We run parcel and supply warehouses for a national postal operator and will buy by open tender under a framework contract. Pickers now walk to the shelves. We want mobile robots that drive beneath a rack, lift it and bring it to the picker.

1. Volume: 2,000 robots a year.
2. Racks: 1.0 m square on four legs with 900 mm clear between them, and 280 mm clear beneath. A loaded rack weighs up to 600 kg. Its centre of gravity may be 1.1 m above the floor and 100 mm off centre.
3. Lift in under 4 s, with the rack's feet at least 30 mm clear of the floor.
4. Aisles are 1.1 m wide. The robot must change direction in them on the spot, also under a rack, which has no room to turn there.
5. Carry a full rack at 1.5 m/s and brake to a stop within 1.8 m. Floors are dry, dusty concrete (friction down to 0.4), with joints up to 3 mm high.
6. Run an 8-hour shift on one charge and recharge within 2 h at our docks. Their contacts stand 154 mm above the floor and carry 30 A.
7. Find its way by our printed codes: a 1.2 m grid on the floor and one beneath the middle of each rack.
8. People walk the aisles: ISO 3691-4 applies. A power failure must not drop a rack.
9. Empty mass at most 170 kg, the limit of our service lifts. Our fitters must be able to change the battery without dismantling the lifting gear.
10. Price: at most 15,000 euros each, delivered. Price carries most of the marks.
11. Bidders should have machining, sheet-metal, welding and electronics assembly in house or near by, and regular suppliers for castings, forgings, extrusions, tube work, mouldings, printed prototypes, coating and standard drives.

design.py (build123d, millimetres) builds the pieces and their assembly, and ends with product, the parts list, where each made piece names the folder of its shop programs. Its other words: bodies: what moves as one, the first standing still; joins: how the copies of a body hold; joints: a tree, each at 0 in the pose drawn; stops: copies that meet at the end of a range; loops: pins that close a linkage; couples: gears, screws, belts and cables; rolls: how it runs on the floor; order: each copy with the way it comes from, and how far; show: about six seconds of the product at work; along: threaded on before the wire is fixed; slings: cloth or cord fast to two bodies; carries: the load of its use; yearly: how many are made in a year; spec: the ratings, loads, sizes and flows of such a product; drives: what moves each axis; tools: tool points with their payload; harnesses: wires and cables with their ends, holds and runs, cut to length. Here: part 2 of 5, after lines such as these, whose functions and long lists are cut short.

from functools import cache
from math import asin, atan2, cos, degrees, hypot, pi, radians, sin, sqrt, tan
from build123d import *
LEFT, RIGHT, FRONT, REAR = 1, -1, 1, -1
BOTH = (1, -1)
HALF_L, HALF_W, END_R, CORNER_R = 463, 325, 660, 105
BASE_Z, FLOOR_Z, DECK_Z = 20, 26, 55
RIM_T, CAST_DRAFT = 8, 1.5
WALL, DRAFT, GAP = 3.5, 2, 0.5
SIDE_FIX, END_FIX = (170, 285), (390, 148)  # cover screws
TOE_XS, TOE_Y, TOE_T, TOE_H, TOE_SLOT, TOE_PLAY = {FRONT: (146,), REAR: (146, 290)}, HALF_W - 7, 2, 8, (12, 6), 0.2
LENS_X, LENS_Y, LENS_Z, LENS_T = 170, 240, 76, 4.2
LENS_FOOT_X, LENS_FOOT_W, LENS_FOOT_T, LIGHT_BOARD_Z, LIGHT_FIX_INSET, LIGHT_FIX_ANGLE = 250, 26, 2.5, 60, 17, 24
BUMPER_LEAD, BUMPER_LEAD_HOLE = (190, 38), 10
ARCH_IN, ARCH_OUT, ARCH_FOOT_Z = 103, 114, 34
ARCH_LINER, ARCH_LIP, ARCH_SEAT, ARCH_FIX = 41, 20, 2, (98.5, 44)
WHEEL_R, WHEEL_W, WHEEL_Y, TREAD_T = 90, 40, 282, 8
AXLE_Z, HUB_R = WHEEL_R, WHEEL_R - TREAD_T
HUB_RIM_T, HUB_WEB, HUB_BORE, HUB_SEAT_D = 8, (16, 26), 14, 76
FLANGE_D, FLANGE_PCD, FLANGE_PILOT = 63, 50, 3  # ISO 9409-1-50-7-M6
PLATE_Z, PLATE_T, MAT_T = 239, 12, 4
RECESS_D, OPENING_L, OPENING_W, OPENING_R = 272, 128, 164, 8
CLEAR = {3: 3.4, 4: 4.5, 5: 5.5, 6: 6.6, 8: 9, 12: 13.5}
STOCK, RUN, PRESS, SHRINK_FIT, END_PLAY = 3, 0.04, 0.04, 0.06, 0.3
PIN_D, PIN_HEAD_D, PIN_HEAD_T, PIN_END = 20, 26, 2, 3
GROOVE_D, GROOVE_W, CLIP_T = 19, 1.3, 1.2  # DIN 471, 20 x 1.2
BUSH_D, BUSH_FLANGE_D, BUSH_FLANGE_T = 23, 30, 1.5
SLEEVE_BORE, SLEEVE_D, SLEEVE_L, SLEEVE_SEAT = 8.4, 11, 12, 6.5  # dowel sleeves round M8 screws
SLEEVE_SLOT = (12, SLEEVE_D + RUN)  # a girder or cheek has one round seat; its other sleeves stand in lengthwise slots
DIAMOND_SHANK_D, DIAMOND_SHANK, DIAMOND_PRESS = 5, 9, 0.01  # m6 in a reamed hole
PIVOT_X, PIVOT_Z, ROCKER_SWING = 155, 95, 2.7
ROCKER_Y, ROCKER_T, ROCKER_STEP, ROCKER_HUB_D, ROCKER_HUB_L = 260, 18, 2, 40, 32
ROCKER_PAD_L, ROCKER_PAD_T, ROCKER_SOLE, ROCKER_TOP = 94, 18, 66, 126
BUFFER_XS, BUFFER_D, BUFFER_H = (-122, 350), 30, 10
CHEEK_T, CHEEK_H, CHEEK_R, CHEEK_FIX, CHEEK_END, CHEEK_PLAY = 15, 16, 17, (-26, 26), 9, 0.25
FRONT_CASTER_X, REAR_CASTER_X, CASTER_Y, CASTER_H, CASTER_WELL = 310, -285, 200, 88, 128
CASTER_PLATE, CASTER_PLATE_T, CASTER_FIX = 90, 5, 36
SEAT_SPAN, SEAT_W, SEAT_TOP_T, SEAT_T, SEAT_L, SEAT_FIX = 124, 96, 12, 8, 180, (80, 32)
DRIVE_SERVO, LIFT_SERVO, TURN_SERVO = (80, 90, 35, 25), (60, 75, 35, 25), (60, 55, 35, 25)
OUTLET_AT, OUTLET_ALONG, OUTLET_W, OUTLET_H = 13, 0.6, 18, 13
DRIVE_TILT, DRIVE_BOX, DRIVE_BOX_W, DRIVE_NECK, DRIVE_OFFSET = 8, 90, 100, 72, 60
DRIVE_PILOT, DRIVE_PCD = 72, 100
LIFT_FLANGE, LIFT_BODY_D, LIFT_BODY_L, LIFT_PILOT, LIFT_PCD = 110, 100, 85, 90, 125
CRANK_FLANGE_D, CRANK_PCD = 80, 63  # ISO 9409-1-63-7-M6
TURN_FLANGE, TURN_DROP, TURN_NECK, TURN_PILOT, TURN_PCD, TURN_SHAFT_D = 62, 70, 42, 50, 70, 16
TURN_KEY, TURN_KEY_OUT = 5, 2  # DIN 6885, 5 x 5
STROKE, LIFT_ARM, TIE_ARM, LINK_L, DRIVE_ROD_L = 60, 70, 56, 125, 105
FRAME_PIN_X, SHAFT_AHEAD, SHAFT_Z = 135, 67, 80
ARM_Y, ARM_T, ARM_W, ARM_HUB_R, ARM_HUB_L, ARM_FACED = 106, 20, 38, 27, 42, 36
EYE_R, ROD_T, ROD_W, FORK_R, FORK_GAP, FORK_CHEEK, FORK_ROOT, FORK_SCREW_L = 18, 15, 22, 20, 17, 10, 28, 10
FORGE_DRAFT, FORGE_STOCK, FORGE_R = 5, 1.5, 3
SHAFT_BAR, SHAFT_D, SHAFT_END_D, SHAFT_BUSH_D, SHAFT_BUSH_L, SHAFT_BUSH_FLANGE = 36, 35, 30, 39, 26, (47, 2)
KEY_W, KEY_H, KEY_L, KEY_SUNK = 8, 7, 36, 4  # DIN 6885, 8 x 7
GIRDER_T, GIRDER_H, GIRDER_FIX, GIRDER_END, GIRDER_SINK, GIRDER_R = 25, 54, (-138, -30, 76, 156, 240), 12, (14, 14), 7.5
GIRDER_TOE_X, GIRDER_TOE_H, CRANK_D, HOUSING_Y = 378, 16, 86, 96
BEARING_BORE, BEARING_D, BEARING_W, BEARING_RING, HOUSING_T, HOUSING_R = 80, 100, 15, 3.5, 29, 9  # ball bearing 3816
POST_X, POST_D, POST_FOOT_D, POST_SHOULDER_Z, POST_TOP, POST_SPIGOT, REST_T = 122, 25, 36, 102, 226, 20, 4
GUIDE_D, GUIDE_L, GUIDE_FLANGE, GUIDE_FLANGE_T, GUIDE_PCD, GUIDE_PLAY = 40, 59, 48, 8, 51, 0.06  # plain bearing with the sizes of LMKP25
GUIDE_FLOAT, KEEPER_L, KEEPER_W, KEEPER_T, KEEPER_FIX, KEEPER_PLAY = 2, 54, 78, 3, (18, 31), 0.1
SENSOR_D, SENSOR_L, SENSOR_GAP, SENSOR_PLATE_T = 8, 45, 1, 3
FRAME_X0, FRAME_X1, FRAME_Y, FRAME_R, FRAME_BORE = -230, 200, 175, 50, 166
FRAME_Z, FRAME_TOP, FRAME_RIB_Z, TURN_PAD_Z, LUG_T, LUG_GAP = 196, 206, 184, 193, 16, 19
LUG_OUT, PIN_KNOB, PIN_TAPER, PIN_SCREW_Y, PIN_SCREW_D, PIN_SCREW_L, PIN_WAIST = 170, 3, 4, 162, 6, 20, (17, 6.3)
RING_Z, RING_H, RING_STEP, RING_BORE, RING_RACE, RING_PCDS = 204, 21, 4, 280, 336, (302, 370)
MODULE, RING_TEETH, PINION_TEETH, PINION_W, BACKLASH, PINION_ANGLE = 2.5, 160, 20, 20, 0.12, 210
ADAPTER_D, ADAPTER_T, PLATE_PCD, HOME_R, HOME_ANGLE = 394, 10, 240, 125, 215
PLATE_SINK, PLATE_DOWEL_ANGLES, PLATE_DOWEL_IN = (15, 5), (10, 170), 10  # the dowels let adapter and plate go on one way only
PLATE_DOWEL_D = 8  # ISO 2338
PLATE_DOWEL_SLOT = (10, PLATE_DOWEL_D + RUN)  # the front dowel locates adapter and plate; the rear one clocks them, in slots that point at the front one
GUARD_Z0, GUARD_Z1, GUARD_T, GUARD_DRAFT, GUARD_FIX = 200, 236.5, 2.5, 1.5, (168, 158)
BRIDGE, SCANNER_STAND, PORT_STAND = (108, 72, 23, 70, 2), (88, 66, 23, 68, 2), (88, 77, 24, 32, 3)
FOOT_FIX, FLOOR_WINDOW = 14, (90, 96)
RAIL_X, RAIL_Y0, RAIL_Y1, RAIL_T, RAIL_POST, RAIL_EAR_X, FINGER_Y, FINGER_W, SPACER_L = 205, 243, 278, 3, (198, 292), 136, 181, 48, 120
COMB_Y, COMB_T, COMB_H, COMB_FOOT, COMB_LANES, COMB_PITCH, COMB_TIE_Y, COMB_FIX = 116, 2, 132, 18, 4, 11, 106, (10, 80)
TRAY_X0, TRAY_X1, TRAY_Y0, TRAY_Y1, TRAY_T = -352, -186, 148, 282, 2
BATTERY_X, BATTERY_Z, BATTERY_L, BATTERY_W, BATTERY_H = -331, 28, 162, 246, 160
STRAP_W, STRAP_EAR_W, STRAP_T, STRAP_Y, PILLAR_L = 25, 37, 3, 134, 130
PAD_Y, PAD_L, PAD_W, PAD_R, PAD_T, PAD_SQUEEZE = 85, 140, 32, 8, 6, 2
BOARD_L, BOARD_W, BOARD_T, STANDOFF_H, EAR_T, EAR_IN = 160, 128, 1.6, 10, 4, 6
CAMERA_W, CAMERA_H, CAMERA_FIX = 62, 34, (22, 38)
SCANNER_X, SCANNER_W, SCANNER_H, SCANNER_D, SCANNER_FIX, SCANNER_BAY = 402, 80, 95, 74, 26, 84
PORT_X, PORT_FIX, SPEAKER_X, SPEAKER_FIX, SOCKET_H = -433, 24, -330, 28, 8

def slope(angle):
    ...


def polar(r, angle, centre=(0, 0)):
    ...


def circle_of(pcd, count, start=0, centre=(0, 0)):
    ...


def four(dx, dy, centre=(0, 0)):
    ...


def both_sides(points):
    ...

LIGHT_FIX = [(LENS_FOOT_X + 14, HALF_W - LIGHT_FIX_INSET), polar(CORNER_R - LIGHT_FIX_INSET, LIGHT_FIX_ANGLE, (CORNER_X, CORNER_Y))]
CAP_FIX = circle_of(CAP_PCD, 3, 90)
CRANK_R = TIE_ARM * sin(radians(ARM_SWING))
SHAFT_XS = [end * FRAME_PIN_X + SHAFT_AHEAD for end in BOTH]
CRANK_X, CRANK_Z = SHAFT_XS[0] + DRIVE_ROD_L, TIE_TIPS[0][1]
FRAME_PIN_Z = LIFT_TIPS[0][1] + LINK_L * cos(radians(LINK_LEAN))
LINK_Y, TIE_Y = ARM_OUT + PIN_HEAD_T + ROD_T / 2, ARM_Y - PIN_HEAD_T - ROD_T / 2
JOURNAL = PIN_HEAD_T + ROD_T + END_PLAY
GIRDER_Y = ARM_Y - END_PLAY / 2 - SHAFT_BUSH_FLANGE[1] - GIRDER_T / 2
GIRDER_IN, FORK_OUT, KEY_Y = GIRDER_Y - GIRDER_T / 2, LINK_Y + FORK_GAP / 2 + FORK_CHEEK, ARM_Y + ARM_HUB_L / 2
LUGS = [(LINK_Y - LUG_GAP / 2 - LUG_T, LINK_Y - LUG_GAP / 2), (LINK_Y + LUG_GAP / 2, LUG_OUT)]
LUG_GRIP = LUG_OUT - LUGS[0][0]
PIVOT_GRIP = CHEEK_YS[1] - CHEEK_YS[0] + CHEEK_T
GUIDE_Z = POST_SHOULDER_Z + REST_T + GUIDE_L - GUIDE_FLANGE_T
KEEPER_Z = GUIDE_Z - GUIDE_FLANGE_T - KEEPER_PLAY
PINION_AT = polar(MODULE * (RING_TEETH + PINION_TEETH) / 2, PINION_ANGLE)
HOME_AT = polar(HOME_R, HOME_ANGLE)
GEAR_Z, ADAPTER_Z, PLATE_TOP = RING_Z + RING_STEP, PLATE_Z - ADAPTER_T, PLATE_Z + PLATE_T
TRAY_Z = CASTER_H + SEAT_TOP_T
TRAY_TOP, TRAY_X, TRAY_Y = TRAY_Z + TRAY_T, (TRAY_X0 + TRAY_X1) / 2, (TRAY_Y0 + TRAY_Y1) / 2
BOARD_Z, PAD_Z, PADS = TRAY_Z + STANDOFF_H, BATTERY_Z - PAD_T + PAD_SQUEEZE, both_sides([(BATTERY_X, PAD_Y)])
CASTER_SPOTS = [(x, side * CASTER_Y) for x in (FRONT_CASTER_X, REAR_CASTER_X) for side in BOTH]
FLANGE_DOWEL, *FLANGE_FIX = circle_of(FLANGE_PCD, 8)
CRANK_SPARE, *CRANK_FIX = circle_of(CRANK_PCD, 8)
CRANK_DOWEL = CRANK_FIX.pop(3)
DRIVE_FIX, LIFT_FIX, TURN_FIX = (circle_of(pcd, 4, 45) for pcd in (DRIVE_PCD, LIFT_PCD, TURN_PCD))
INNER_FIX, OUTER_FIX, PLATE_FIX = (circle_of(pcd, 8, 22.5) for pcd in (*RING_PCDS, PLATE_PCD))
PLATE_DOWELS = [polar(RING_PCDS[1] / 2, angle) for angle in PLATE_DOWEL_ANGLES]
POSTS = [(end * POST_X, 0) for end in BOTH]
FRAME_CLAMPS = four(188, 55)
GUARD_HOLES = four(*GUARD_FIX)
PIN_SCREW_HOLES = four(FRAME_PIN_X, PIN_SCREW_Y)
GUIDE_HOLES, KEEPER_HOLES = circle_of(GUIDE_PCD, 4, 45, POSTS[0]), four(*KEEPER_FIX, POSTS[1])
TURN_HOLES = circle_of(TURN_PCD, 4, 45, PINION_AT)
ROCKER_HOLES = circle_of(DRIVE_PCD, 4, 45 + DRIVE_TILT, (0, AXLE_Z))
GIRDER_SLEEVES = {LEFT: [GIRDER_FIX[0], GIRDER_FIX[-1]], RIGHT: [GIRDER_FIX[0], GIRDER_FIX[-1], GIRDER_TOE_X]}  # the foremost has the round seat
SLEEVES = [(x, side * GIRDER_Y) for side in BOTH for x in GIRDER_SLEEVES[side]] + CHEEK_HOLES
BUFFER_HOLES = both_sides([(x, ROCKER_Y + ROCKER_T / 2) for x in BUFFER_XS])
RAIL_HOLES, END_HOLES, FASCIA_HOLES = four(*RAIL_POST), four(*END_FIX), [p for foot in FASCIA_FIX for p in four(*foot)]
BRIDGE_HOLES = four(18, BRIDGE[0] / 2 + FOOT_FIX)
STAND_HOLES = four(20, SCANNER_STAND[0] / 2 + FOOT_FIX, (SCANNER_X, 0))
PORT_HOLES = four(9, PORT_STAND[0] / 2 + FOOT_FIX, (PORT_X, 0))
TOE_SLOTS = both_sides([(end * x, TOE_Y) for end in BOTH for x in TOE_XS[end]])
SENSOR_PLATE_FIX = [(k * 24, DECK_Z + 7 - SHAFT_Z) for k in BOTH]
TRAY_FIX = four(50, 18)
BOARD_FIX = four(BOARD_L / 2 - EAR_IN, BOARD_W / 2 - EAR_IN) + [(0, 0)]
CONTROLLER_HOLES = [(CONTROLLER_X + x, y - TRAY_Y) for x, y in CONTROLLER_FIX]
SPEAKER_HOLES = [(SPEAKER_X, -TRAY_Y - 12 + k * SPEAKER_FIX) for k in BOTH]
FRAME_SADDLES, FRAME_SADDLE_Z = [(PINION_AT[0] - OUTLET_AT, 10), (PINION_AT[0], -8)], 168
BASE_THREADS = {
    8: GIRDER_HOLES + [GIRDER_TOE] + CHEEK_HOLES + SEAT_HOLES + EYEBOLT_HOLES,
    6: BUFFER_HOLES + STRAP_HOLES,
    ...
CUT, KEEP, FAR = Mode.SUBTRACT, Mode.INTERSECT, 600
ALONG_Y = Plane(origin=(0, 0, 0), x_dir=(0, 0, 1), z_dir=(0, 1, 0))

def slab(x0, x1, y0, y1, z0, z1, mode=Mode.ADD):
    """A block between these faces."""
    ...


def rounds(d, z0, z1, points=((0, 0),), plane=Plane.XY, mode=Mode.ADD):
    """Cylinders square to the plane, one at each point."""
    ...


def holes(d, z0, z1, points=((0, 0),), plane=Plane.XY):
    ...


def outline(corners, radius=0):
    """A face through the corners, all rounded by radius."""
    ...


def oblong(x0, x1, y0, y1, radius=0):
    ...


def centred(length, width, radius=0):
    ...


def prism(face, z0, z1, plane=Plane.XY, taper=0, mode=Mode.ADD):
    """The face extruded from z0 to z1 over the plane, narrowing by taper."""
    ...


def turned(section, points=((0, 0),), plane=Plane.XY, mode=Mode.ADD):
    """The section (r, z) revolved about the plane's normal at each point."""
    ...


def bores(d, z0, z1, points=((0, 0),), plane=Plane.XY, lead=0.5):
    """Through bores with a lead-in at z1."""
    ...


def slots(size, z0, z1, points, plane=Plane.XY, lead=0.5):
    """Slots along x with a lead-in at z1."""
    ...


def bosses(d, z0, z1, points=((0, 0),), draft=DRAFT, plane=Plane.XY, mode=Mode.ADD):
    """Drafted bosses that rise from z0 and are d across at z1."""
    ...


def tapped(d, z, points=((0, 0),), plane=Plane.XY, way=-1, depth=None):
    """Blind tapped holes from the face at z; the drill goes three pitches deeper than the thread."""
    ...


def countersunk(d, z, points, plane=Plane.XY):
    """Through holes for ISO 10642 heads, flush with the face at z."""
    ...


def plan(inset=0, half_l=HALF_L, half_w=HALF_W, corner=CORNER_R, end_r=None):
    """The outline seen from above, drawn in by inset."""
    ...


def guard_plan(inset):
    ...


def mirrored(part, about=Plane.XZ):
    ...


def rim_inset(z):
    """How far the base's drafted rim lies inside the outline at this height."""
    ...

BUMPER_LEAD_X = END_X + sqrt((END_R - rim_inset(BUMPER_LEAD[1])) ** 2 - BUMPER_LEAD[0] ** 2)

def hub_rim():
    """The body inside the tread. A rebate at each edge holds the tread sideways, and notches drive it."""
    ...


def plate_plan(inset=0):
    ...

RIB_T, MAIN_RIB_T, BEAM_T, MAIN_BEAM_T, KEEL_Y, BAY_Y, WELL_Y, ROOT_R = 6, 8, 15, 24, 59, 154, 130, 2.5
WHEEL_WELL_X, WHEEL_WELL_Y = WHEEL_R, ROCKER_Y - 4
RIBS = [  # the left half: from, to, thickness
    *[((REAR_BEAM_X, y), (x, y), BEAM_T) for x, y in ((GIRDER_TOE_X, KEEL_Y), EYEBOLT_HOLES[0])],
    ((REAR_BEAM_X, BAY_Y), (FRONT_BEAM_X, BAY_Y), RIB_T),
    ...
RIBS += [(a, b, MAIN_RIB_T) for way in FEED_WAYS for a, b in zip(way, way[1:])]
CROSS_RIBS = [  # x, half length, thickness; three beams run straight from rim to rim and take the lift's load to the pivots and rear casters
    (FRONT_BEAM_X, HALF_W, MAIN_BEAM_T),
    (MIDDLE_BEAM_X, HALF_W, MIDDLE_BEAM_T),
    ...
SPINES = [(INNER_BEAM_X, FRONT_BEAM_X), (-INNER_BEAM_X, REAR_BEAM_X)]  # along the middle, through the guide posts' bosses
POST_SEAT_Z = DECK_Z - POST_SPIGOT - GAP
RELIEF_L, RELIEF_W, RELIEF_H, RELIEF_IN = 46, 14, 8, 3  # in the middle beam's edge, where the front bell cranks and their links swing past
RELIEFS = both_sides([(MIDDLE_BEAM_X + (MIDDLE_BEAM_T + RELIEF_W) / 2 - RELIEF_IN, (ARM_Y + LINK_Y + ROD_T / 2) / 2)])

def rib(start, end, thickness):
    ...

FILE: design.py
@cache
def base_casting():
    """The ribbed base as it leaves the sand, with stock on its deck. Its rim is the black skirt."""
    top = DECK_Z + STOCK
    with BuildPart() as casting:
        prism(plan(), BASE_Z, top, taper=CAST_DRAFT)
        prism(plan(rim_inset(top) + RIM_T), top, FLOOR_Z, taper=CAST_DRAFT, mode=CUT)
        with BuildPart():
            add([rib((a[0], side * a[1]), (b[0], side * b[1]), t) for a, b, t in RIBS for side in BOTH] + [rib((x, -y), (x, y), t) for x, y, t in CROSS_RIBS])
            add([rib((x0, 0), (x1, 0), BEAM_T) for x0, x1 in SPINES])
            prism(plan(RIM_T / 2), BASE_Z, top, mode=KEEP)
        for d, points in BASE_THREADS.items():
            bosses(2 * d + 5, FLOOR_Z, top, points, CAST_DRAFT)
        bosses(POST_FOOT_D + 6, FLOOR_Z, top, POSTS, CAST_DRAFT)
        bosses(BUFFER_D - 6, FLOOR_Z, top, BUFFER_HOLES, CAST_DRAFT)
        chamfer(casting.edges().filter_by_position(Axis.Z, FLOOR_Z - 0.1, FLOOR_Z + 0.1), ROOT_R)
        bosses(CASTER_WELL, top, BASE_Z, CASTER_SPOTS, CAST_DRAFT, mode=CUT)
        prism(centred(*FLOOR_WINDOW, 12), BASE_Z, top, taper=-CAST_DRAFT, mode=CUT)
        for side in BOTH:
            prism(oblong(-WHEEL_WELL_X - 1, WHEEL_WELL_X + 1, side * (WHEEL_WELL_Y - 1), side * FAR, 6), top, BASE_Z, taper=CAST_DRAFT, mode=CUT)
            prism(oblong(-ARCH_OUT, ARCH_OUT, side * (HALF_W - ARCH_SEAT), side * FAR), BASE_Z, top, taper=-CAST_DRAFT, mode=CUT)
    return casting.part


@cache
def make_base():
    with BuildPart() as base:
        add(base_casting())
        slab(-FAR, FAR, -FAR, FAR, DECK_Z, FAR, CUT)
        for d, points in BASE_THREADS.items():
            tapped(d, DECK_Z, points)
        holes(11, DECK_Z - RAIL_T, DECK_Z, RAIL_HOLES)
        for pad in PADS:
            prism(Pos(*pad) * centred(PAD_L + 2, PAD_W + 2, PAD_R + 1), PAD_Z, BATTERY_Z, mode=CUT)
        bores(SLEEVE_D - PRESS, DECK_Z - SLEEVE_SEAT, DECK_Z, SLEEVES)
        with BuildSketch(Plane.XY.offset(DECK_Z)), Locations(*TOE_SLOTS):
            SlotOverall(*TOE_SLOT)
        extrude(amount=-TOE_H - 1, mode=CUT)
        with BuildSketch(Plane.XY.offset(DECK_Z)), Locations(*RELIEFS):
            SlotOverall(RELIEF_L, RELIEF_W, rotation=90)
        extrude(amount=-RELIEF_H, mode=CUT)
        bores(POST_D, POST_SEAT_Z, DECK_Z, POSTS)
        countersunk(12, DECK_Z - BASE_Z, POSTS, Plane((0, 0, DECK_Z), (1, 0, 0), (0, 0, -1)))
        for side in BOTH:
            tapped(4, side * HALF_W, [(k * ARCH_FIX[0], ARCH_FIX[1]) for k in BOTH], Plane.XZ, -side, 16)
            holes(BUMPER_LEAD_HOLE, side * (BUMPER_LEAD_X - 2 * RIM_T), side * FAR, [(side * BUMPER_LEAD[0], BUMPER_LEAD[1])], Plane.YZ)
    return base.part


def stop_height(x):
    """The rocker's underside over a buffer, which it meets at the end of its swing."""
    return DECK_Z + BUFFER_H + (abs(x - PIVOT_X) + BUFFER_D / 2) * slope(ROCKER_SWING)


@cache
def rocker_casting():
    """The right rocker as cast; its inner face is y = 0, and the mould parts at the web's inner side."""
    (tail, nose), part, pad_x = BUFFER_XS, ROCKER_STEP, FRONT_CASTER_X - ROCKER_PAD_L / 2
    pad_end = CASTER_Y - ROCKER_PAD_L / 2 - ROCKER_Y
    toe = stop_height(nose) - STOCK
    profile = [(tail - 16, stop_height(tail)), (tail + 30, stop_height(tail)), (-35, ROCKER_SOLE), (PIVOT_X + 15, ROCKER_SOLE), (pad_x, 76), (nose - 32, 76), (nose - 20, toe), (nose + 16, toe)]
    profile += [(nose + 16, 110), (FRONT_CASTER_X + 20, ROCKER_TOP + 3), (PIVOT_X - 30, ROCKER_TOP + 3), (-35, 116), (tail - 16, 98)]
    with BuildPart() as casting:
        prism(outline(profile, 5), part, ROCKER_T - part, Plane.XZ, CAST_DRAFT)
        face = Pos(0, AXLE_Z) * Rot(Z=DRIVE_TILT) * centred(DRIVE_BOX + 4, DRIVE_BOX + 4, 12)
        for height, hub in ((ROCKER_T + STOCK, ROCKER_HUB_L + STOCK), (-STOCK, -STOCK)):
            prism(face, part, height, Plane.XZ, CAST_DRAFT)
            bosses(ROCKER_HUB_D + 2 - 2 * abs(hub - part) * slope(CAST_DRAFT), part, hub, [(PIVOT_X, PIVOT_Z)], CAST_DRAFT, Plane.XZ)
            bosses(DRIVE_PILOT - 2 * STOCK, height, part, [(0, AXLE_Z)], DRAFT, Plane.XZ, CUT)
        prism(oblong(pad_x, pad_x + ROCKER_PAD_L, CASTER_H - STOCK - 2.5, CASTER_H + ROCKER_PAD_T, 4), part, pad_end, Plane.XZ, 1.2)
        loft([Plane.XZ.offset(y) * oblong(FRONT_CASTER_X - t, FRONT_CASTER_X + t, CASTER_H + 6, z, 2) for y, t, z in ((part, 7, ROCKER_TOP), (pad_end + 12, 4, CASTER_H + ROCKER_PAD_T))], ruled=True)
    return casting.part


@cache
def make_right_rocker():
    with BuildPart() as rocker:
        add(rocker_casting())
        slab(-FAR, PIVOT_X + ROCKER_HUB_D, 0, FAR, 0, FAR, CUT)
        slab(-FAR, DRIVE_BOX, -ROCKER_T, -FAR, 0, FAR, CUT)
        slab(-FAR, FAR, -ROCKER_HUB_L, -FAR, 0, FAR, CUT)
        slab(PIVOT_X + ROCKER_HUB_D, FAR, 0, FAR, 0, CASTER_H, CUT)
        slab(FRONT_CASTER_X, FAR, -FAR, FAR, 0, stop_height(BUFFER_XS[1]), CUT)
        slab(-FAR, BUFFER_XS[0] - 15, -FAR, FAR, 0, FAR, CUT)
        bores(DRIVE_PILOT, ROCKER_T, 0, [(0, AXLE_Z)], Plane.XZ)
        bores(BUSH_D, ROCKER_HUB_L, 0, [(PIVOT_X, PIVOT_Z)], Plane.XZ)
        holes(CLEAR[8], 0, ROCKER_T, ROCKER_HOLES, Plane.XZ)
        holes(8, CASTER_H, ROCKER_TOP, four(CASTER_FIX, CASTER_FIX, (FRONT_CASTER_X, ROCKER_Y - CASTER_Y)))
    return rocker.part


@cache
def make_left_rocker():
    return mirrored(make_right_rocker())


@cache
def cheek_outline():
    sole = DECK_Z - PIVOT_Z
    with BuildSketch() as sketch:
        Circle(CHEEK_R)
        add([oblong(-CHEEK_R, CHEEK_R, sole, 0), oblong(CHEEK_FIX[0] - CHEEK_END, CHEEK_FIX[1] + CHEEK_END, sole, sole + CHEEK_H)])
        fillet([v for v in sketch.vertices().group_by(Axis.Y)[1] if abs(v.X) < CHEEK_R + 1], 2.5)
    return sketch.face()


@cache
def make_pivot_cheek():
    with BuildPart() as cheek:
        prism(cheek_outline(), -CHEEK_T / 2, CHEEK_T / 2)
        bores(PIN_D, -CHEEK_T / 2, CHEEK_T / 2)
        holes(CLEAR[8], 0, PIVOT_Z - DECK_Z, [(x, 0) for x in CHEEK_FIX], Plane.XZ)
        bores(SLEEVE_D, PIVOT_Z - DECK_Z - SLEEVE_SEAT, PIVOT_Z - DECK_Z, [(CHEEK_FIX[0], 0)], Plane.XZ)
        slots(SLEEVE_SLOT, PIVOT_Z - DECK_Z - SLEEVE_SEAT, PIVOT_Z - DECK_Z, [(CHEEK_FIX[1], 0)], Plane.XZ)
    return cheek.part


def clip_end(z, way=1):
    """The section of a pin from its circlip groove at z to its end."""
    r, end = (PIN_D - RUN) / 2, z + way * (GROOVE_W + PIN_END)
    return [(r, z), (GROOVE_D / 2, z), (GROOVE_D / 2, z + way * GROOVE_W), (r, z + way * GROOVE_W), (r, end - way), (r - 1, end), (0, end)]


def headed_pin(grip, tight):
    """The section of a pin that slips in by hand, but for a press seat of the length tight under its head."""
    seat_r, r, head_r = (PIN_D + PRESS) / 2, (PIN_D - RUN) / 2, PIN_HEAD_D / 2
    return [(0, -PIN_HEAD_T), (head_r, -PIN_HEAD_T), (head_r, 0), (seat_r, 0), (seat_r, tight), (r, tight + 0.5), *clip_end(grip + END_PLAY)]


def waist(z):
    """The section of a slip-fit pin round the tip of its set screw at z."""
    r, waist_r, half = (PIN_D - RUN) / 2, PIN_WAIST[0] / 2, PIN_WAIST[1] / 2
    return [(r, z - half), (waist_r, z - half), (waist_r, z + half), (r, z + half)]


def slip_pin(head_t, screw_at, end):
    """The section of a headed pin that slips in by hand and is held by a set screw."""
    head_r = PIN_HEAD_D / 2
    return [(0, -head_t), (head_r, -head_t), (head_r, 0), ((PIN_D - RUN) / 2, 0), *waist(screw_at), *end]


def taper_end(z):
    """The section of a pin's long taper from z, which finds the link's eye."""
    r = (PIN_D - RUN) / 2
    return [(r, z), (r - 3, z + PIN_TAPER), (0, z + PIN_TAPER)]


PIVOT_PIN_SECTION, FRAME_PIN_SECTION = headed_pin(PIVOT_GRIP, CHEEK_T - 1), slip_pin(PIN_KNOB, LUG_OUT - PIN_SCREW_Y, taper_end(LUG_GRIP))


def revolved(section):
    with BuildPart() as piece:
        turned(section)
    return piece.part


@cache
def make_pivot_pin():
    return revolved(PIVOT_PIN_SECTION)


@cache
def make_frame_pin():
    return revolved(FRAME_PIN_SECTION)


@cache
def caster_seat_section():
    inner, outer = SEAT_SPAN / 2, SEAT_SPAN / 2 + SEAT_T
    half = [(inner, CASTER_H), (inner, DECK_Z), (SEAT_L / 2, DECK_Z), (SEAT_L / 2, DECK_Z + SEAT_T), (outer, DECK_Z + SEAT_T), (outer, TRAY_Z)]
    return outline(half + [(-x, z) for x, z in half[::-1]], 2)


@cache
def make_caster_seat():
    with BuildPart() as stool:
        prism(caster_seat_section(), -SEAT_W / 2, SEAT_W / 2, Plane.XZ)
        holes(CLEAR[8], DECK_Z, DECK_Z + SEAT_T, four(*SEAT_FIX))
        holes(8, CASTER_H, TRAY_Z, four(CASTER_FIX, CASTER_FIX))
        holes(5, CASTER_H, TRAY_Z, TRAY_FIX)
    return stool.part


@cache
def hub_casting():
    """The wheel's hub as cast; the mould parts at the web's inner face."""
    (inner, outer), r, rim, draft = HUB_WEB, HUB_R + STOCK, HUB_R - HUB_RIM_T, slope(DRAFT)
    low, high, boss, seat_r = -STOCK, WHEEL_W + STOCK, inner - FLANGE_PILOT - STOCK, HUB_SEAT_D / 2
    section = outline([(0, boss), (seat_r, boss), (seat_r + 1, inner), (rim - 1, inner), (rim, low), (r - (inner - low) * draft, low), (r, inner), (r - (high - inner) * draft, high), (rim, high), (rim - 1, outer - 2), (seat_r + 1, outer - 2), (seat_r, outer + STOCK), (0, outer + STOCK)])
    with BuildPart() as casting:
        turned(section.fillet_2d(3, [v for v in section.vertices() if seat_r < v.X < rim - 0.5]))
    return casting.part


LIGHTENING_D, LIGHTENING = 20, circle_of(112, 7, 90)


@cache
def make_wheel_hub():
    inner, outer = HUB_WEB
    with BuildPart() as hub:
        add(hub_casting())
        add(hub_rim(), mode=KEEP)
        holes(HUB_SEAT_D + 10, 0, inner - FLANGE_PILOT)
        holes(HUB_SEAT_D + 10, outer, WHEEL_W)
        bores(FLANGE_D, inner, inner - FLANGE_PILOT)
        holes(HUB_BORE, inner, outer)
        holes(CLEAR[6], inner, outer, FLANGE_FIX)
        holes(DIAMOND_SHANK_D, inner, outer, [FLANGE_DOWEL])
        holes(4, inner, outer, CAP_FIX)
        holes(LIGHTENING_D, inner, outer, LIGHTENING)
    return hub.part


# ---------------------------------------------------------------- Lift


GIRDER_SHAFTS, GIRDER_AXIS = [(x, SHAFT_Z - DECK_Z) for x in SHAFT_XS], (CRANK_X, CRANK_Z - DECK_Z)
GIRDER_TOP, HOUSING_FOOT = round(GIRDER_AXIS[1] + LIFT_FLANGE / 2), round(GIRDER_AXIS[1] - LIFT_FLANGE / 2 - 1)
SENSOR_PLATE_HOLES = [(SHAFT_XS[0] + x, SHAFT_Z - DECK_Z + z) for x, z in SENSOR_PLATE_FIX]


@cache
def girder_outline(side):
    """Seen from the side, standing on the deck. The right girder runs on and rises to carry the gearmotor."""
    tail, nose, (near, far) = GIRDER_FIX[0] - GIRDER_END, GIRDER_TOE_X + GIRDER_END, (CRANK_X - k * LIFT_FLANGE / 2 for k in BOTH)
    if side == LEFT:
        return oblong(tail, GIRDER_FIX[-1] + GIRDER_END, 0, GIRDER_H)
    face = outline([(tail, 0), (nose, 0), (nose, GIRDER_TOE_H), (far, GIRDER_TOE_H), (far, GIRDER_TOP), (near, GIRDER_TOP), (near, GIRDER_H), (tail, GIRDER_H)])
    return face.fillet_2d(GIRDER_R, [v for v in face.vertices() if abs(v.X - CRANK_X) < LIFT_FLANGE / 2 + 1 and v.Y < GIRDER_TOP - 1])


def girder(side):
    """Carries both cross shafts, so that the rods' forces close in it, and deepens the base under the lift."""
    face = GIRDER_T / 2
    with BuildPart() as beam:
        prism(girder_outline(side), -face, face)
        bores(SHAFT_BUSH_D, side * face, -side * face, GIRDER_SHAFTS)
        holes(CLEAR[8], 0, -GIRDER_H, [(x, 0) for x in (*GIRDER_FIX, GIRDER_TOE_X)], Plane.XZ)
        holes(GIRDER_SINK[0], GIRDER_SINK[1] - GIRDER_H, -GIRDER_TOP, [(x, 0) for x in GIRDER_FIX], Plane.XZ)
        bores(SLEEVE_D, -SLEEVE_SEAT, 0, [(GIRDER_SLEEVES[side][-1], 0)], Plane.XZ)
        slots(SLEEVE_SLOT, -SLEEVE_SEAT, 0, [(x, 0) for x in GIRDER_SLEEVES[side][:-1]], Plane.XZ)
        if side == RIGHT:
            prism(oblong(CRANK_X - LIFT_FLANGE / 2 - GAP, FAR, HOUSING_FOOT, FAR, HOUSING_R), HOUSING_Y - GIRDER_Y, face, mode=CUT)
            bores(LIFT_PILOT, face, -face, [GIRDER_AXIS])
            holes(CLEAR[8], -face, face, circle_of(LIFT_PCD, 4, 45, GIRDER_AXIS))
            tapped(4, -face, SENSOR_PLATE_HOLES, way=1)
    return beam.part


def make_left_girder():
    return girder(LEFT)


def make_right_girder():
    return girder(RIGHT)


SHAFT_END, KEY_SEAT = ARM_Y + ARM_HUB_L - GAP, Plane.YZ.offset(SHAFT_END_D / 2 - KEY_SUNK)


def shaft_end_section():
    end, r, seat_r, shoulder = SHAFT_END, (SHAFT_D - RUN) / 2, (SHAFT_END_D + SHRINK_FIT) / 2, ARM_Y - SHAFT_BUSH_L - 2
    return [(0, end), (seat_r - 1, end), (seat_r, end - 1), (seat_r, ARM_Y), (r - 0.5, ARM_Y), (r, ARM_Y - 0.5), (r, shoulder), (SHAFT_BAR / 2, shoulder)]


@cache
def make_cross_shaft():
    half = shaft_end_section()
    with BuildPart() as shaft:
        turned(half + [(x, -z) for x, z in half[::-1]])
        with BuildSketch(KEY_SEAT), Locations(*both_sides([(0, KEY_Y)])):
            SlotOverall(KEY_L, KEY_W, rotation=90)
        extrude(amount=KEY_H, mode=CUT)
    return shaft.part


BELL_EYES = [(-LIFT_ARM, 0), (0, TIE_ARM)]
KEYWAY_TO = SHAFT_END_D / 2 + KEY_H - KEY_SUNK + 0.3
ARM_MIDDLE = ARM_Y + ARM_T / 2
FORK_SLOT = [LINK_Y - ARM_MIDDLE - k * FORK_GAP / 2 for k in BOTH]


def hub_end(forked):
    return (FORK_OUT if forked else ARM_Y + ARM_HUB_L) - ARM_MIDDLE


def forged(face, top):
    """The face drafted both ways from the dies' parting, with stock on both ends and rounded edges."""
    with BuildPart() as lump:
        for z in (top + FORGE_STOCK, -ARM_T / 2 - FORGE_STOCK):
            prism(face, 0, z, taper=FORGE_DRAFT)
        levels = lump.edges().group_by(Axis.Z)
        fillet(levels[0] + levels[-1], FORGE_R)
    return lump.part


@cache
def bell_crank_forging(forked):
    """The hub stands out along +z; on the driven crank the upper arm is as thick as the hub is long."""
    with BuildSketch() as arms:
        for x, y in BELL_EYES[: 2 - forked]:
            SlotCenterPoint((x / 2, y / 2), (x, y), ARM_W)
        if not forked:
            fillet(arms.vertices().sort_by_distance((-ARM_W / 2, ARM_W / 2, 0))[0], 12)
    with BuildSketch() as hub:
        Circle(ARM_HUB_R)
        if forked:
            flare = degrees(asin((ARM_HUB_R - FORK_R) / TIE_ARM))
            add(outline([polar(ARM_HUB_R, 180 - flare), polar(ARM_HUB_R, flare), polar(FORK_R, flare, BELL_EYES[1]), polar(FORK_R, 180 - flare, BELL_EYES[1])]))
            with Locations(BELL_EYES[1]):
                Circle(FORK_R)
    lumps = forged(hub.face(), hub_end(forked)), forged(arms.face(), ARM_T / 2)
    with BuildPart() as forging:
        add(lumps)
        fillet(new_edges(*lumps, combined=forging.part), 2 * FORGE_R)
    return forging.part

@cache
def bell_crank(forked):
    """Its hub is shrunk on to the shaft over a key. The driven crank's fork holds the drive rod's pin on both sides."""
    inner, end = -ARM_T / 2, hub_end(forked)
    with BuildPart() as crank:
        add(bell_crank_forging(forked))
        slab(-FAR, FAR, -FAR, FAR, inner, end, KEEP)
        slab(-FAR, -ARM_FACED, -FAR, FAR, -inner, FAR, CUT)
        bores(SHAFT_END_D, end, inner)
        bores(PIN_D, inner, -inner, BELL_EYES[:1])
        bores(PIN_D, *((inner, end) if forked else (end, inner)), BELL_EYES[1:])
        slab(0, KEYWAY_TO, -KEY_W / 2, KEY_W / 2, inner, end, CUT)
        if forked:
            slab(-FAR, FAR, FORK_ROOT, FAR, *FORK_SLOT, CUT)
            holes(PIN_SCREW_D, TIE_ARM, FAR, plane=ALONG_Y)
    return crank.part


def make_right_bell_crank():
    return bell_crank(False)


@cache
def make_left_bell_crank():
    return mirrored(bell_crank(False), Plane.XY)


def make_forked_bell_crank():
    return bell_crank(True)


@cache
def rod_outline(length):
    with BuildSketch() as sketch:
        add(oblong(0, length, -ROD_W / 2, ROD_W / 2))
        with Locations((0, 0), (length, 0)):
            Circle(EYE_R)
        fillet([v for v in sketch.vertices() if abs(abs(v.Y) - ROD_W / 2) < 0.01], 20)
    return sketch.face()


def rod(length):
    with BuildPart() as link:
        prism(rod_outline(length), -ROD_T / 2, ROD_T / 2)
        bores(BUSH_D, -ROD_T / 2, ROD_T / 2, [(0, 0), (length, 0)])
    return link.part


@cache
def make_tie_rod():
    return rod(2 * FRAME_PIN_X)


@cache
def make_drive_rod():
    return rod(DRIVE_ROD_L)


@cache
def make_lift_link():
    return rod(LINK_L)


def collar_pin(tail):
    """The section of a pin whose collar stands on a crank, with a journal beyond; a link pin's tail is pressed in."""
    head_r = PIN_HEAD_D / 2
    return [*tail, (head_r, 0), (head_r, PIN_HEAD_T), ((PIN_D - RUN) / 2, PIN_HEAD_T), *clip_end(JOURNAL)]


LINK_PIN_SECTION = collar_pin([(0, 1 - ARM_T), (PIN_D / 2 - 0.6, 1 - ARM_T), ((PIN_D + PRESS) / 2, 2.5 - ARM_T), ((PIN_D + PRESS) / 2, 0)])
DOUBLE_PIN_SECTION = slip_pin(PIN_HEAD_T, FORK_OUT - ARM_MIDDLE, clip_end(FORK_OUT - ARM_Y + JOURNAL))


@cache
def make_link_pin():
    return revolved(LINK_PIN_SECTION)


def make_double_pin():
    return revolved(DOUBLE_PIN_SECTION)


CRANK_T, CRANK_SINK, HOUSING_OUT = ARM_T + FLANGE_PILOT, 10, HOUSING_Y + HOUSING_T
CRANK_SHOULDER, CRANK_SEAT_R = HOUSING_OUT - BEARING_W - ARM_Y + FLANGE_PILOT, (BEARING_BORE + 0.02) / 2
CRANK_SECTION = [(0, 0), (CRANK_D / 2 - 0.5, 0), (CRANK_D / 2, 0.5), (CRANK_D / 2, CRANK_SHOULDER), (CRANK_SEAT_R, CRANK_SHOULDER), (CRANK_SEAT_R, CRANK_T - 1), (CRANK_SEAT_R - 1, CRANK_T), (0, CRANK_T)]
CRANK_PIN_AT, UNDERCUT_D, UNDERCUT_R = (CRANK_R, 0, CRANK_T), 19, 1
CRANK_PIN_SECTION = collar_pin([(0, 0)])


def crank_pin_face():
    """The crank pin's section; a round undercut blends its ground journal into the collar."""
    r = UNDERCUT_D / 2 + UNDERCUT_R
    with BuildSketch() as section:
        add([outline(CRANK_PIN_SECTION), oblong(0, r, 0, PIN_HEAD_T + UNDERCUT_R)])
        with Locations((r, PIN_HEAD_T + UNDERCUT_R)):
            Circle(UNDERCUT_R, mode=CUT)
    return section.face()


@cache
def make_lift_crank():
    """Its overhung pin carries the whole lift, and is of one piece with the disc."""
    with BuildPart() as crank:
        turned(CRANK_SECTION)
        bores(CRANK_FLANGE_D, FLANGE_PILOT, 0)
        holes(HUB_BORE, 0, CRANK_T)
        turned(crank_pin_face(), plane=Plane(CRANK_PIN_AT))
        holes(CLEAR[6], 0, CRANK_T, CRANK_FIX)
        holes(11, CRANK_T - CRANK_SINK, CRANK_T, CRANK_FIX)
        holes(DIAMOND_SHANK_D, 0, CRANK_T, [CRANK_DOWEL])
    return crank.part


HOUSING_SEAT = BEARING_W + GAP


@cache
def make_crank_housing():
    """Sits on the gearmotor's pilot and carries the crank's own bearing close behind the drive rod."""
    with BuildPart() as housing:
        prism(centred(LIFT_FLANGE, LIFT_FLANGE, HOUSING_R), 0, HOUSING_T)
        bores(LIFT_PILOT, HOUSING_T, 0)
        bores(BEARING_D, HOUSING_T - HOUSING_SEAT, HOUSING_T)
        holes(CLEAR[8], 0, HOUSING_T, LIFT_FIX)
    return housing.part


def guide_post_section():
    foot, r, low = POST_FOOT_D / 2, (POST_D - 0.02) / 2, DECK_Z - POST_SPIGOT
    return [(0, low), (r - 0.8, low), (r, low + 2), (r, DECK_Z), (foot, DECK_Z), (foot, POST_SHOULDER_Z), (r, POST_SHOULDER_Z), (r, POST_TOP - 2), (r - 1, POST_TOP), (0, POST_TOP)]


@cache
def make_guide_post():
    """Its spigot locates it, and an M12 screw from beneath draws its foot down on the deck."""
    with BuildPart() as post:
        turned(guide_post_section())
        tapped(12, DECK_Z - POST_SPIGOT, way=1)
    return post.part


def keeper_outline():
    return centred(KEEPER_L, KEEPER_W, 8)


def make_guide_keeper():
    """Shuts the rear bushing's flange into its groove."""
    with BuildPart() as keeper:
        with BuildSketch():
            add(keeper_outline())
            SlotCenterToCenter(2 * GUIDE_FLOAT, GUIDE_D + GAP, mode=CUT)
        extrude(amount=KEEPER_T)
        holes(CLEAR[5], 0, KEEPER_T, four(*KEEPER_FIX))
    return keeper.part


@cache
def frame_casting():
    """The lift frame as cast; the mould parts at its top."""
    top = FRAME_TOP
    with BuildPart() as casting:
        prism(oblong(FRAME_X0, FRAME_X1, -FRAME_Y, FRAME_Y, FRAME_R), top, FRAME_Z, taper=DRAFT)
        r = RING_PCDS[0] / 2
        half = [(9, FRAME_RIB_Z), (12, FRAME_Z), (18, FRAME_Z), (18, top)]
        ring = outline([(r + x, z) for x, z in half] + [(r - x, z) for x, z in half[::-1]])
        turned(ring.fillet_2d(ROOT_R, [v for v in ring.vertices() if abs(v.X - r) < 15]))
        bosses(GUIDE_FLANGE + 15, FRAME_Z, GUIDE_Z - STOCK, POSTS[:1])
        prism(Pos(*POSTS[1]) * keeper_outline(), KEEPER_Z - STOCK, FRAME_Z, taper=-DRAFT)
        prism(Pos(*PINION_AT) * centred(TURN_FLANGE + 4, TURN_FLANGE + 4, 12), FRAME_Z, TURN_PAD_Z - STOCK, taper=DRAFT)
        for x, side in four(FRAME_PIN_X, 1):
            for y0, y1 in LUGS:
                sections = ((FRAME_Z, 56, 0), (FRAME_PIN_Z - 8, 38, 1.6), (FRAME_PIN_Z - 22, 20, 2.2))
                loft([Pos(x, side * (y0 + y1) / 2, z) * centred(length, y1 - y0 - draft, 3) for z, length, draft in sections], ruled=True)
        bosses(13, FRAME_Z, FRAME_SADDLE_Z, FRAME_SADDLES)
        bosses(FRAME_BORE, FRAME_RIB_Z, top, mode=CUT)
    return casting.part


TURN_SINK, GUIDE_CLEAR, LUG_LEAD, FRAME_NOSE = 5.5, 30, 1.5, FRAME_X1 - 2
GUIDE_GROOVE, GUIDE_SEATS = GUIDE_FLANGE + GUIDE_PLAY, (GUIDE_D, GUIDE_D + 2 * GUIDE_FLOAT)


@cache
def make_lift_frame():
    with BuildPart() as frame:
        add(frame_casting())
        slab(FRAME_NOSE, FAR, -FAR, FAR, 0, FAR, CUT)
        slab(0, FAR, -FRAME_R, FRAME_R, 0, GUIDE_Z, CUT)
        slab(-FAR, 0, -FRAME_R, FRAME_R, 0, KEEPER_Z, CUT)
        slab(-FAR, 0, -GUIDE_GROOVE / 2, GUIDE_GROOVE / 2, 0, GUIDE_Z, CUT)
        prism(Pos(*PINION_AT) * centred(TURN_FLANGE + 4, TURN_FLANGE + 4, 12), FRAME_RIB_Z, TURN_PAD_Z, mode=CUT)
        holes(RING_RACE, RING_Z, FRAME_TOP)
        holes(8, FRAME_RIB_Z, RING_Z, INNER_FIX)
        holes(GUIDE_CLEAR, GUIDE_Z, FRAME_TOP, POSTS)
        bores(GUIDE_SEATS[0], GUIDE_Z + GUIDE_FLANGE_T + 1, GUIDE_Z, POSTS[:1])
        holes(GUIDE_SEATS[1], GUIDE_Z, GUIDE_Z + GUIDE_FLANGE_T + 1, POSTS[1:])
        tapped(5, GUIDE_Z, GUIDE_HOLES, way=1)
        tapped(5, KEEPER_Z, KEEPER_HOLES, way=1)
        bores(TURN_PILOT, FRAME_TOP, TURN_PAD_Z, [PINION_AT])
        holes(CLEAR[5], TURN_PAD_Z, FRAME_TOP, TURN_HOLES)
        holes(10, FRAME_TOP - TURN_SINK, FRAME_TOP, TURN_HOLES)
        holes(4, FRAME_Z, FRAME_TOP, GUARD_HOLES)
        holes(CLEAR[5], FRAME_Z, FRAME_TOP, FRAME_CLAMPS)
        holes(SENSOR_D, FRAME_Z, FRAME_TOP, [HOME_AT])
        for side in BOTH:
            bores(PIN_D, side * LUGS[0][0], side * LUG_OUT, [(end * FRAME_PIN_X, FRAME_PIN_Z) for end in BOTH], Plane.XZ, LUG_LEAD)
        holes(PIN_SCREW_D, FRAME_PIN_Z, FRAME_TOP, PIN_SCREW_HOLES)
        tapped(4, FRAME_SADDLE_Z, FRAME_SADDLES, way=1)
    return frame.part


LIFT_SENSORS = [(k * CRANK_R, CRANK_Z - SHAFT_Z) for k in BOTH]


@cache
def make_sensor_plate():
    """Holds a sensor before the tie pin's end at each dead centre."""
    with BuildPart() as plate:
        prism(oblong(-CRANK_R - 11, CRANK_R + 11, DECK_Z + 1 - SHAFT_Z, CRANK_Z - SHAFT_Z + 11, 4), 0, SENSOR_PLATE_T)
        prism(oblong(-SHAFT_D / 2 - 1, SHAFT_D / 2 + 1, -FAR, SHAFT_D / 2 + 2, 16), 0, SENSOR_PLATE_T, mode=CUT)
        holes(CLEAR[4], 0, SENSOR_PLATE_T, SENSOR_PLATE_FIX)
        holes(SENSOR_D, 0, SENSOR_PLATE_T, LIFT_SENSORS)
    return plate.part


# ---------------------------------------------------------------- Turntable


def gear_outline(teeth):
    """Involute teeth of 20 degrees, one of them on +x."""
    pitch_r = MODULE * teeth / 2
    base, root, tip = pitch_r * cos(radians(20)), pitch_r - 1.25 * MODULE, pitch_r + MODULE
    start = max(base, root)

    def half_angle(r):
        roll = sqrt(r * r / base**2 - 1)
        return degrees((pi * MODULE / 2 - BACKLASH) / (2 * pitch_r) + slope(20) - radians(20) - roll + atan2(roll, 1))

    edges = []
    for k in range(teeth):
        at, step = 360 * k / teeth, 360 / teeth
        for way in BOTH:
            edges.append(Edge.make_three_point_arc(*[polar(r, at + way * half_angle(r)) for r in (start, (start + tip) / 2, tip)]))
            if start > root:
                edges.append(Edge.make_line(*[polar(r, at + way * half_angle(start)) for r in (root, start)]))
        edges.append(Edge.make_three_point_arc(*[polar(tip, at + way * half_angle(tip)) for way in (-1, 0, 1)]))
        edges.append(Edge.make_three_point_arc(*[polar(root, at + a) for a in (half_angle(start), step / 2, step - half_angle(start))]))
    face = Face(Wire(edges))
    return face if face.normal_at().Z > 0 else -face


PINION_KEYWAY_TO = TURN_SHAFT_D / 2 + TURN_KEY_OUT + 0.3


@cache
def make_pinion():
    with BuildPart() as pinion:
        prism(gear_outline(PINION_TEETH), 0, PINION_W)
        bores(TURN_SHAFT_D, PINION_W, 0)
        slab(0, PINION_KEYWAY_TO, -TURN_KEY / 2, TURN_KEY / 2, 0, PINION_W, CUT)
    return pinion.part


@cache
def guard_body(wall):
    with BuildPart() as body:
        prism(guard_plan(wall), GUARD_Z0 - 1, GUARD_Z1 - wall, taper=GUARD_DRAFT)
        fillet(body.edges().group_by(Axis.Z)[-1], 3 - wall)
        bosses(9 + 2 * wall, GUARD_Z1, FRAME_TOP + GUARD_T - wall, GUARD_HOLES, mode=CUT)
    return body.part


@cache
def make_gear_guard():  # one of two like halves
    with BuildPart() as guard:
        add(guard_body(0))
        add(guard_body(GUARD_T), mode=CUT)
        slab(GAP / 2, FAR, -FAR, FAR, GUARD_Z0, FAR, KEEP)
        holes(ADAPTER_D + 6, GUARD_Z0, GUARD_Z1)
        holes(CLEAR[4], GUARD_Z0, GUARD_Z1, GUARD_HOLES)
    return guard.part


ADAPTER_WINDOW_D, ADAPTER_WINDOWS, INDEX_D = 44, circle_of(316, 8), 14


@cache
def make_plate_adapter():
    with BuildPart() as adapter:
        with BuildSketch():
            Circle(ADAPTER_D / 2)
            RectangleRounded(OPENING_L, OPENING_W, OPENING_R, mode=CUT)
            with Locations(*ADAPTER_WINDOWS):
                Circle(ADAPTER_WINDOW_D / 2, mode=CUT)
            with Locations(HOME_AT):
                Circle(INDEX_D / 2, mode=CUT)
            with Locations(PLATE_DOWELS[1]):
                SlotOverall(*PLATE_DOWEL_SLOT, mode=CUT)
        extrude(amount=ADAPTER_T)
        countersunk(8, ADAPTER_T, OUTER_FIX)
        holes(8, 0, ADAPTER_T, PLATE_FIX)
        holes(PLATE_DOWEL_D, 0, ADAPTER_T, PLATE_DOWELS[:1])
    return adapter.part


@cache
def make_load_plate():
    with BuildPart() as plate:
        with BuildSketch():
            add(plate_plan())
            RectangleRounded(OPENING_L, OPENING_W, OPENING_R, mode=CUT)
            with Locations(PLATE_DOWELS[1]):
                SlotOverall(*PLATE_DOWEL_SLOT, mode=CUT)
        extrude(amount=PLATE_T)
        holes(CLEAR[8], 0, PLATE_T, PLATE_FIX)
        holes(PLATE_SINK[0], PLATE_T - PLATE_SINK[1], PLATE_T, PLATE_FIX)
        holes(PLATE_DOWEL_D, 0, PLATE_T, PLATE_DOWELS[:1])
    return plate.part


# ---------------------------------------------------------------- Brackets and boards


def hat(size, top_holes, foot_xs):
    """A strip bent to a hat across y, standing on z = 0; inside radii equal its thickness."""
    span, height, foot, width, t = size
    y = span / 2
    half = [(y - t, height - t), (y - t, 0), (y + foot, 0), (y + foot, t), (y, t), (y, height)]
    section = outline(half + [(-a, z) for a, z in half[::-1]])
    for radius, corners in ((t, (half[0], half[4])), (2 * t, (half[1], half[5]))):
        section = section.fillet_2d(radius, [v for v in section.vertices() if any(hypot(abs(v.X) - a, v.Y - z) < 0.01 for a, z in corners)])
    with BuildPart() as bracket:
        prism(section, -width / 2, width / 2, Plane.YZ)
        holes(CLEAR[5] + GAP, 0, t, both_sides([(x, y + FOOT_FIX) for x in foot_xs]))
        for d, points in top_holes:
            holes(d, height - t, height, points)
    return bracket.part


CLINCH_HOLE = {3: 4.2, 4: 5.4, 5: 6.4}
SCANNER_HOLES = four(SCANNER_FIX, SCANNER_FIX)
HATS = {
    "bridge": (BRIDGE, [(CLINCH_HOLE[4], four(*CAMERA_FIX))], sorted({x for x, _ in BRIDGE_HOLES})),
    "scanner": (SCANNER_STAND, [(CLEAR[4], SCANNER_HOLES)], sorted({x - SCANNER_X for x, _ in STAND_HOLES})),
    "port": (PORT_STAND, [(CLEAR[5], both_sides([(0, PORT_FIX)]))], sorted({x - PORT_X for x, _ in PORT_HOLES})),
}


def make_camera_bridge():
    return hat(*HATS["bridge"])


def make_scanner_stand():
    return hat(*HATS["scanner"])


def make_port_stand():
    return hat(*HATS["port"])


@cache
def make_battery_strap():
    """Lies in the battery's groove, holds it sideways between its ears, and is screwed down from above on two pillars."""
    with BuildPart() as strap:
        prism(centred(STRAP_W, 2 * STRAP_Y), 0, STRAP_T)
        for side in BOTH:
            prism(oblong(-STRAP_EAR_W / 2, STRAP_EAR_W / 2, side * (BATTERY_W + GAP) / 2, side * (STRAP_Y + 9), 2), 0, STRAP_T)
        holes(CLEAR[6], 0, STRAP_T, both_sides([(0, STRAP_Y)]))
    return strap.part


LANES, RAIL_TIES, TIE_SLOT = (250, 260, 270), (-195, -65, 65, 195), (6, 3)
FINGER_TIE, DRIVE_TIE_X = FINGER_Y + 25, 17
COMB_ZS = [COMB_H - (COMB_PITCH - TIE_SLOT[1]) / 2 - k * COMB_PITCH for k in range(COMB_LANES)][::-1]
COMB_SLOTS = [(k * COMB_TIE_Y, z - COMB_PITCH / 2) for k in (LEFT, 0, RIGHT) for z in COMB_ZS]


def make_cable_comb():
    """A bulkhead that leads the harnesses across ahead of the battery, so that its way out to the rear is clear."""
    t = COMB_T
    section = outline([(0, 0), (COMB_FOOT, 0), (COMB_FOOT, t), (t, t), (t, COMB_H), (0, COMB_H)])
    for radius, corner in ((t, (t, t, 0)), (2 * t, (0, 0, 0))):
        section = section.fillet_2d(radius, section.vertices().sort_by_distance(corner)[:1])
    with BuildPart() as comb:
        prism(section, -COMB_Y, COMB_Y, Plane.XZ)
        with BuildSketch(Plane.YZ), Locations(*COMB_SLOTS):
            RectangleRounded(*TIE_SLOT, 1)
        extrude(amount=t, mode=CUT)
        holes(CLEAR[4], 0, t, both_sides([COMB_FIX]))
    return comb.part


@cache
def make_cable_rail():
    """Carries the harness past the wheel, the wheel drive's leads under its finger, and the covers' side screws."""
    ear_x, ear_y, end = RAIL_EAR_X, RAIL_POST[1] + 8, RAIL_X
    half = [(FINGER_W / 2, FINGER_Y), (FINGER_W / 2, RAIL_Y0), (end, RAIL_Y0), (end, ear_y), (ear_x, ear_y), (ear_x - 16, RAIL_Y1)]
    with BuildPart() as rail:
        with BuildSketch():
            add(outline(half + [(-x, y) for x, y in half[::-1]], 5))
            with Locations(*[(x, y + 5) for x in RAIL_TIES for y in LANES if y < LANES[-1] or abs(x) > ear_x]):
                RectangleRounded(*TIE_SLOT, 1, mode=CUT)
            with Locations(*[(k * 5, FINGER_TIE) for k in BOTH]):
                RectangleRounded(*TIE_SLOT, 1, rotation=90, mode=CUT)
            with Locations(*[(k * DRIVE_TIE_X, CASTER_Y + y) for k in BOTH for y in (7 - OUTLET_AT, OUTLET_AT - 7, OUTLET_AT + 7)]):
                RectangleRounded(*TIE_SLOT, 1, mode=CUT)
        extrude(amount=RAIL_T)
        holes(CLEAR[5], 0, RAIL_T, [(k * RAIL_POST[0], RAIL_POST[1]) for k in BOTH])
        holes(CLINCH_HOLE[5], 0, RAIL_T, [(k * SIDE_FIX[0], SIDE_FIX[1]) for k in BOTH])
    return rail.part


TRAY_HOLES = both_sides([(x + REAR_CASTER_X, y + CASTER_Y) for x, y in TRAY_FIX])
BOARD_HOLES = [(TRAY_X + x, TRAY_Y + y) for x, y in BOARD_FIX]


def tray(side, standoffs):
    with BuildPart() as sheet:
        prism(oblong(TRAY_X0, TRAY_X1, side * TRAY_Y0, side * TRAY_Y1, 5), 0, TRAY_T)
        holes(CLEAR[5], 0, TRAY_T, TRAY_HOLES)
        holes(CLINCH_HOLE[3], 0, TRAY_T, standoffs)
    return sheet.part


def make_power_tray():
    return tray(LEFT, BOARD_HOLES)


def make_controller_tray():
    return tray(RIGHT, CONTROLLER_HOLES + SPEAKER_HOLES)


FUSES = [(31, -53), (-31, -53), (-37, -29)]


def make_power_board():
    with BuildPart() as board:
        prism(centred(BOARD_L, BOARD_W, 3), 0, BOARD_T)
        holes(3.2, 0, BOARD_T, BOARD_FIX)
        holes(2.4, 0, BOARD_T, FUSES)
    return board.part


LIGHT_INSETS, LIGHT_TAIL_W, LIGHT_END, LIGHT_PLUG_ANGLE = (7, 25), 8, LENS_Y + 5, 34


@cache
def make_left_light_board():
    with BuildPart() as board:
        with BuildSketch():
            add(plan(LIGHT_INSETS[0]))
            add(plan(LIGHT_INSETS[1]), mode=CUT)
            add(oblong(LENS_X + 22, FAR, LIGHT_END, FAR), mode=KEEP)
            add(oblong(0, LENS_FOOT_X, 0, HALF_W - LIGHT_INSETS[0] - LIGHT_TAIL_W, 2), mode=CUT)
        extrude(amount=BOARD_T)
        holes(3.2, 0, BOARD_T, LIGHT_FIX)
    return board.part


def make_right_light_board():
    return mirrored(make_left_light_board())


# ---------------------------------------------------------------- Bought drives and bearings


def servo_section(side):
    return centred(side, side, side / 8)


def outlet(size, k):
    """The middle of a servo's cable box: k = 1 power and brake, k = -1 encoder."""
    side, motor, brake, encoder = size
    return k * OUTLET_AT, side / 2 + OUTLET_H / 2, OUTLET_ALONG * motor if k == 1 else motor + brake + encoder / 2


def cable_box(size, k):
    x, y, z = outlet(size, k)
    prism(Pos(x, y - 2) * centred(OUTLET_W, OUTLET_H + 4, 3), z - OUTLET_W / 2, z + OUTLET_W / 2)


@cache
def make_servo(size):
    """From its flange along +z, cable boxes toward +y."""
    side, length = size[:2]
    with BuildPart() as motor:
        prism(servo_section(side), 0, length)
        holes(side / 4, 8, length, four(side / 2 - 5, side / 2 - 5))
        rounds(side / 9, 8, 13, circle_of(side + 10, 4, 45))
        cable_box(size, 1)
    return motor.part


@cache
def make_brake(size):
    side, motor, brake, _ = size
    with BuildPart() as case:
        prism(centred(side - 1, side - 1, side / 4), motor, motor + brake)
    return case.part


@cache
def make_encoder(size):
    side, motor, brake, encoder = size
    with BuildPart() as case:
        prism(centred(side - 4, side - 4, side / 4), motor + brake, motor + brake + encoder)
        fillet(case.edges().group_by(Axis.Z)[-1], 3)
        cable_box(size, -1)
    return case.part


DRIVE_FACE = WHEEL_Y + HUB_WEB[0] - ROCKER_Y
LIFT_FACE = ARM_Y - GIRDER_IN
FLANGE_T, FLANGE_TAP = 6, 13


@cache
def make_drive_reducer():
    """About the axle, z outward from its mounting face; the motor lies along +x."""
    motor_side = Plane.YZ.shift_origin((0, 0, -DRIVE_OFFSET))
    with BuildPart() as case:
        prism(centred(DRIVE_BOX, DRIVE_BOX, 10), -DRIVE_BOX_W, 0)
        fillet(case.edges().group_by(Axis.Z)[0], 4)
        rounds(70, 0, DRIVE_NECK, plane=motor_side)
        prism(servo_section(DRIVE_SERVO[0]), DRIVE_NECK - 10, DRIVE_NECK, motor_side)
        rounds(DRIVE_PILOT - RUN, 0, DRIVE_FACE - FLANGE_T)
        holes(FLANGE_D, 0, DRIVE_FACE)
        holes(8, -20, 0, DRIVE_FIX)
    return case.part


def output_flange(d, face, screws, dowel):
    with BuildPart() as flange:
        rounds(d - RUN, 0, face)
        chamfer(flange.edges().group_by(Axis.Z)[-1], 0.5)
        holes(6, face - FLANGE_TAP, face, screws)
        holes(6, face - 8, face, [dowel])
    return flange.part


@cache
def make_drive_flange():
    return output_flange(FLANGE_D, DRIVE_FACE, FLANGE_FIX, FLANGE_DOWEL)


def make_lift_reducer():
    with BuildPart() as case:
        prism(centred(LIFT_FLANGE, LIFT_FLANGE, 10), -12, 0)
        turned([(0, -12), (LIFT_BODY_D / 2, -12), (LIFT_BODY_D / 2, -44), (LIFT_BODY_D / 2 - 8, -48), (LIFT_BODY_D / 2 - 8, 14 - LIFT_BODY_L), (0, 14 - LIFT_BODY_L)])
        prism(servo_section(LIFT_SERVO[0]), -LIFT_BODY_L, 14 - LIFT_BODY_L)
        rounds(LIFT_PILOT - RUN, 0, LIFT_FACE - FLANGE_T)
        holes(CRANK_FLANGE_D, 0, LIFT_FACE)
        holes(8, -12, 0, LIFT_FIX)
    return case.part


def make_lift_flange():
    return output_flange(CRANK_FLANGE_D, LIFT_FACE, [CRANK_SPARE, *CRANK_FIX], CRANK_DOWEL)


def make_turn_reducer():
    """z up from its mounting face; the motor lies along +y."""
    side = TURN_SERVO[0]
    with BuildPart() as case:
        prism(centred(TURN_FLANGE, TURN_FLANGE, 5), -12, 0)
        rounds(side - 2, -TURN_DROP, -12)
        prism(Pos(0, -TURN_DROP) * servo_section(side), -TURN_NECK, side / 2, Plane.XZ)
        rounds(TURN_PILOT - RUN, 0, 6)
        holes(TURN_SHAFT_D + 8, -20, 6)
        holes(5, -12, 0, TURN_FIX)
    return case.part


TURN_SHOULDER = GEAR_Z - TURN_PAD_Z
TURN_END = TURN_SHOULDER + PINION_W - GAP
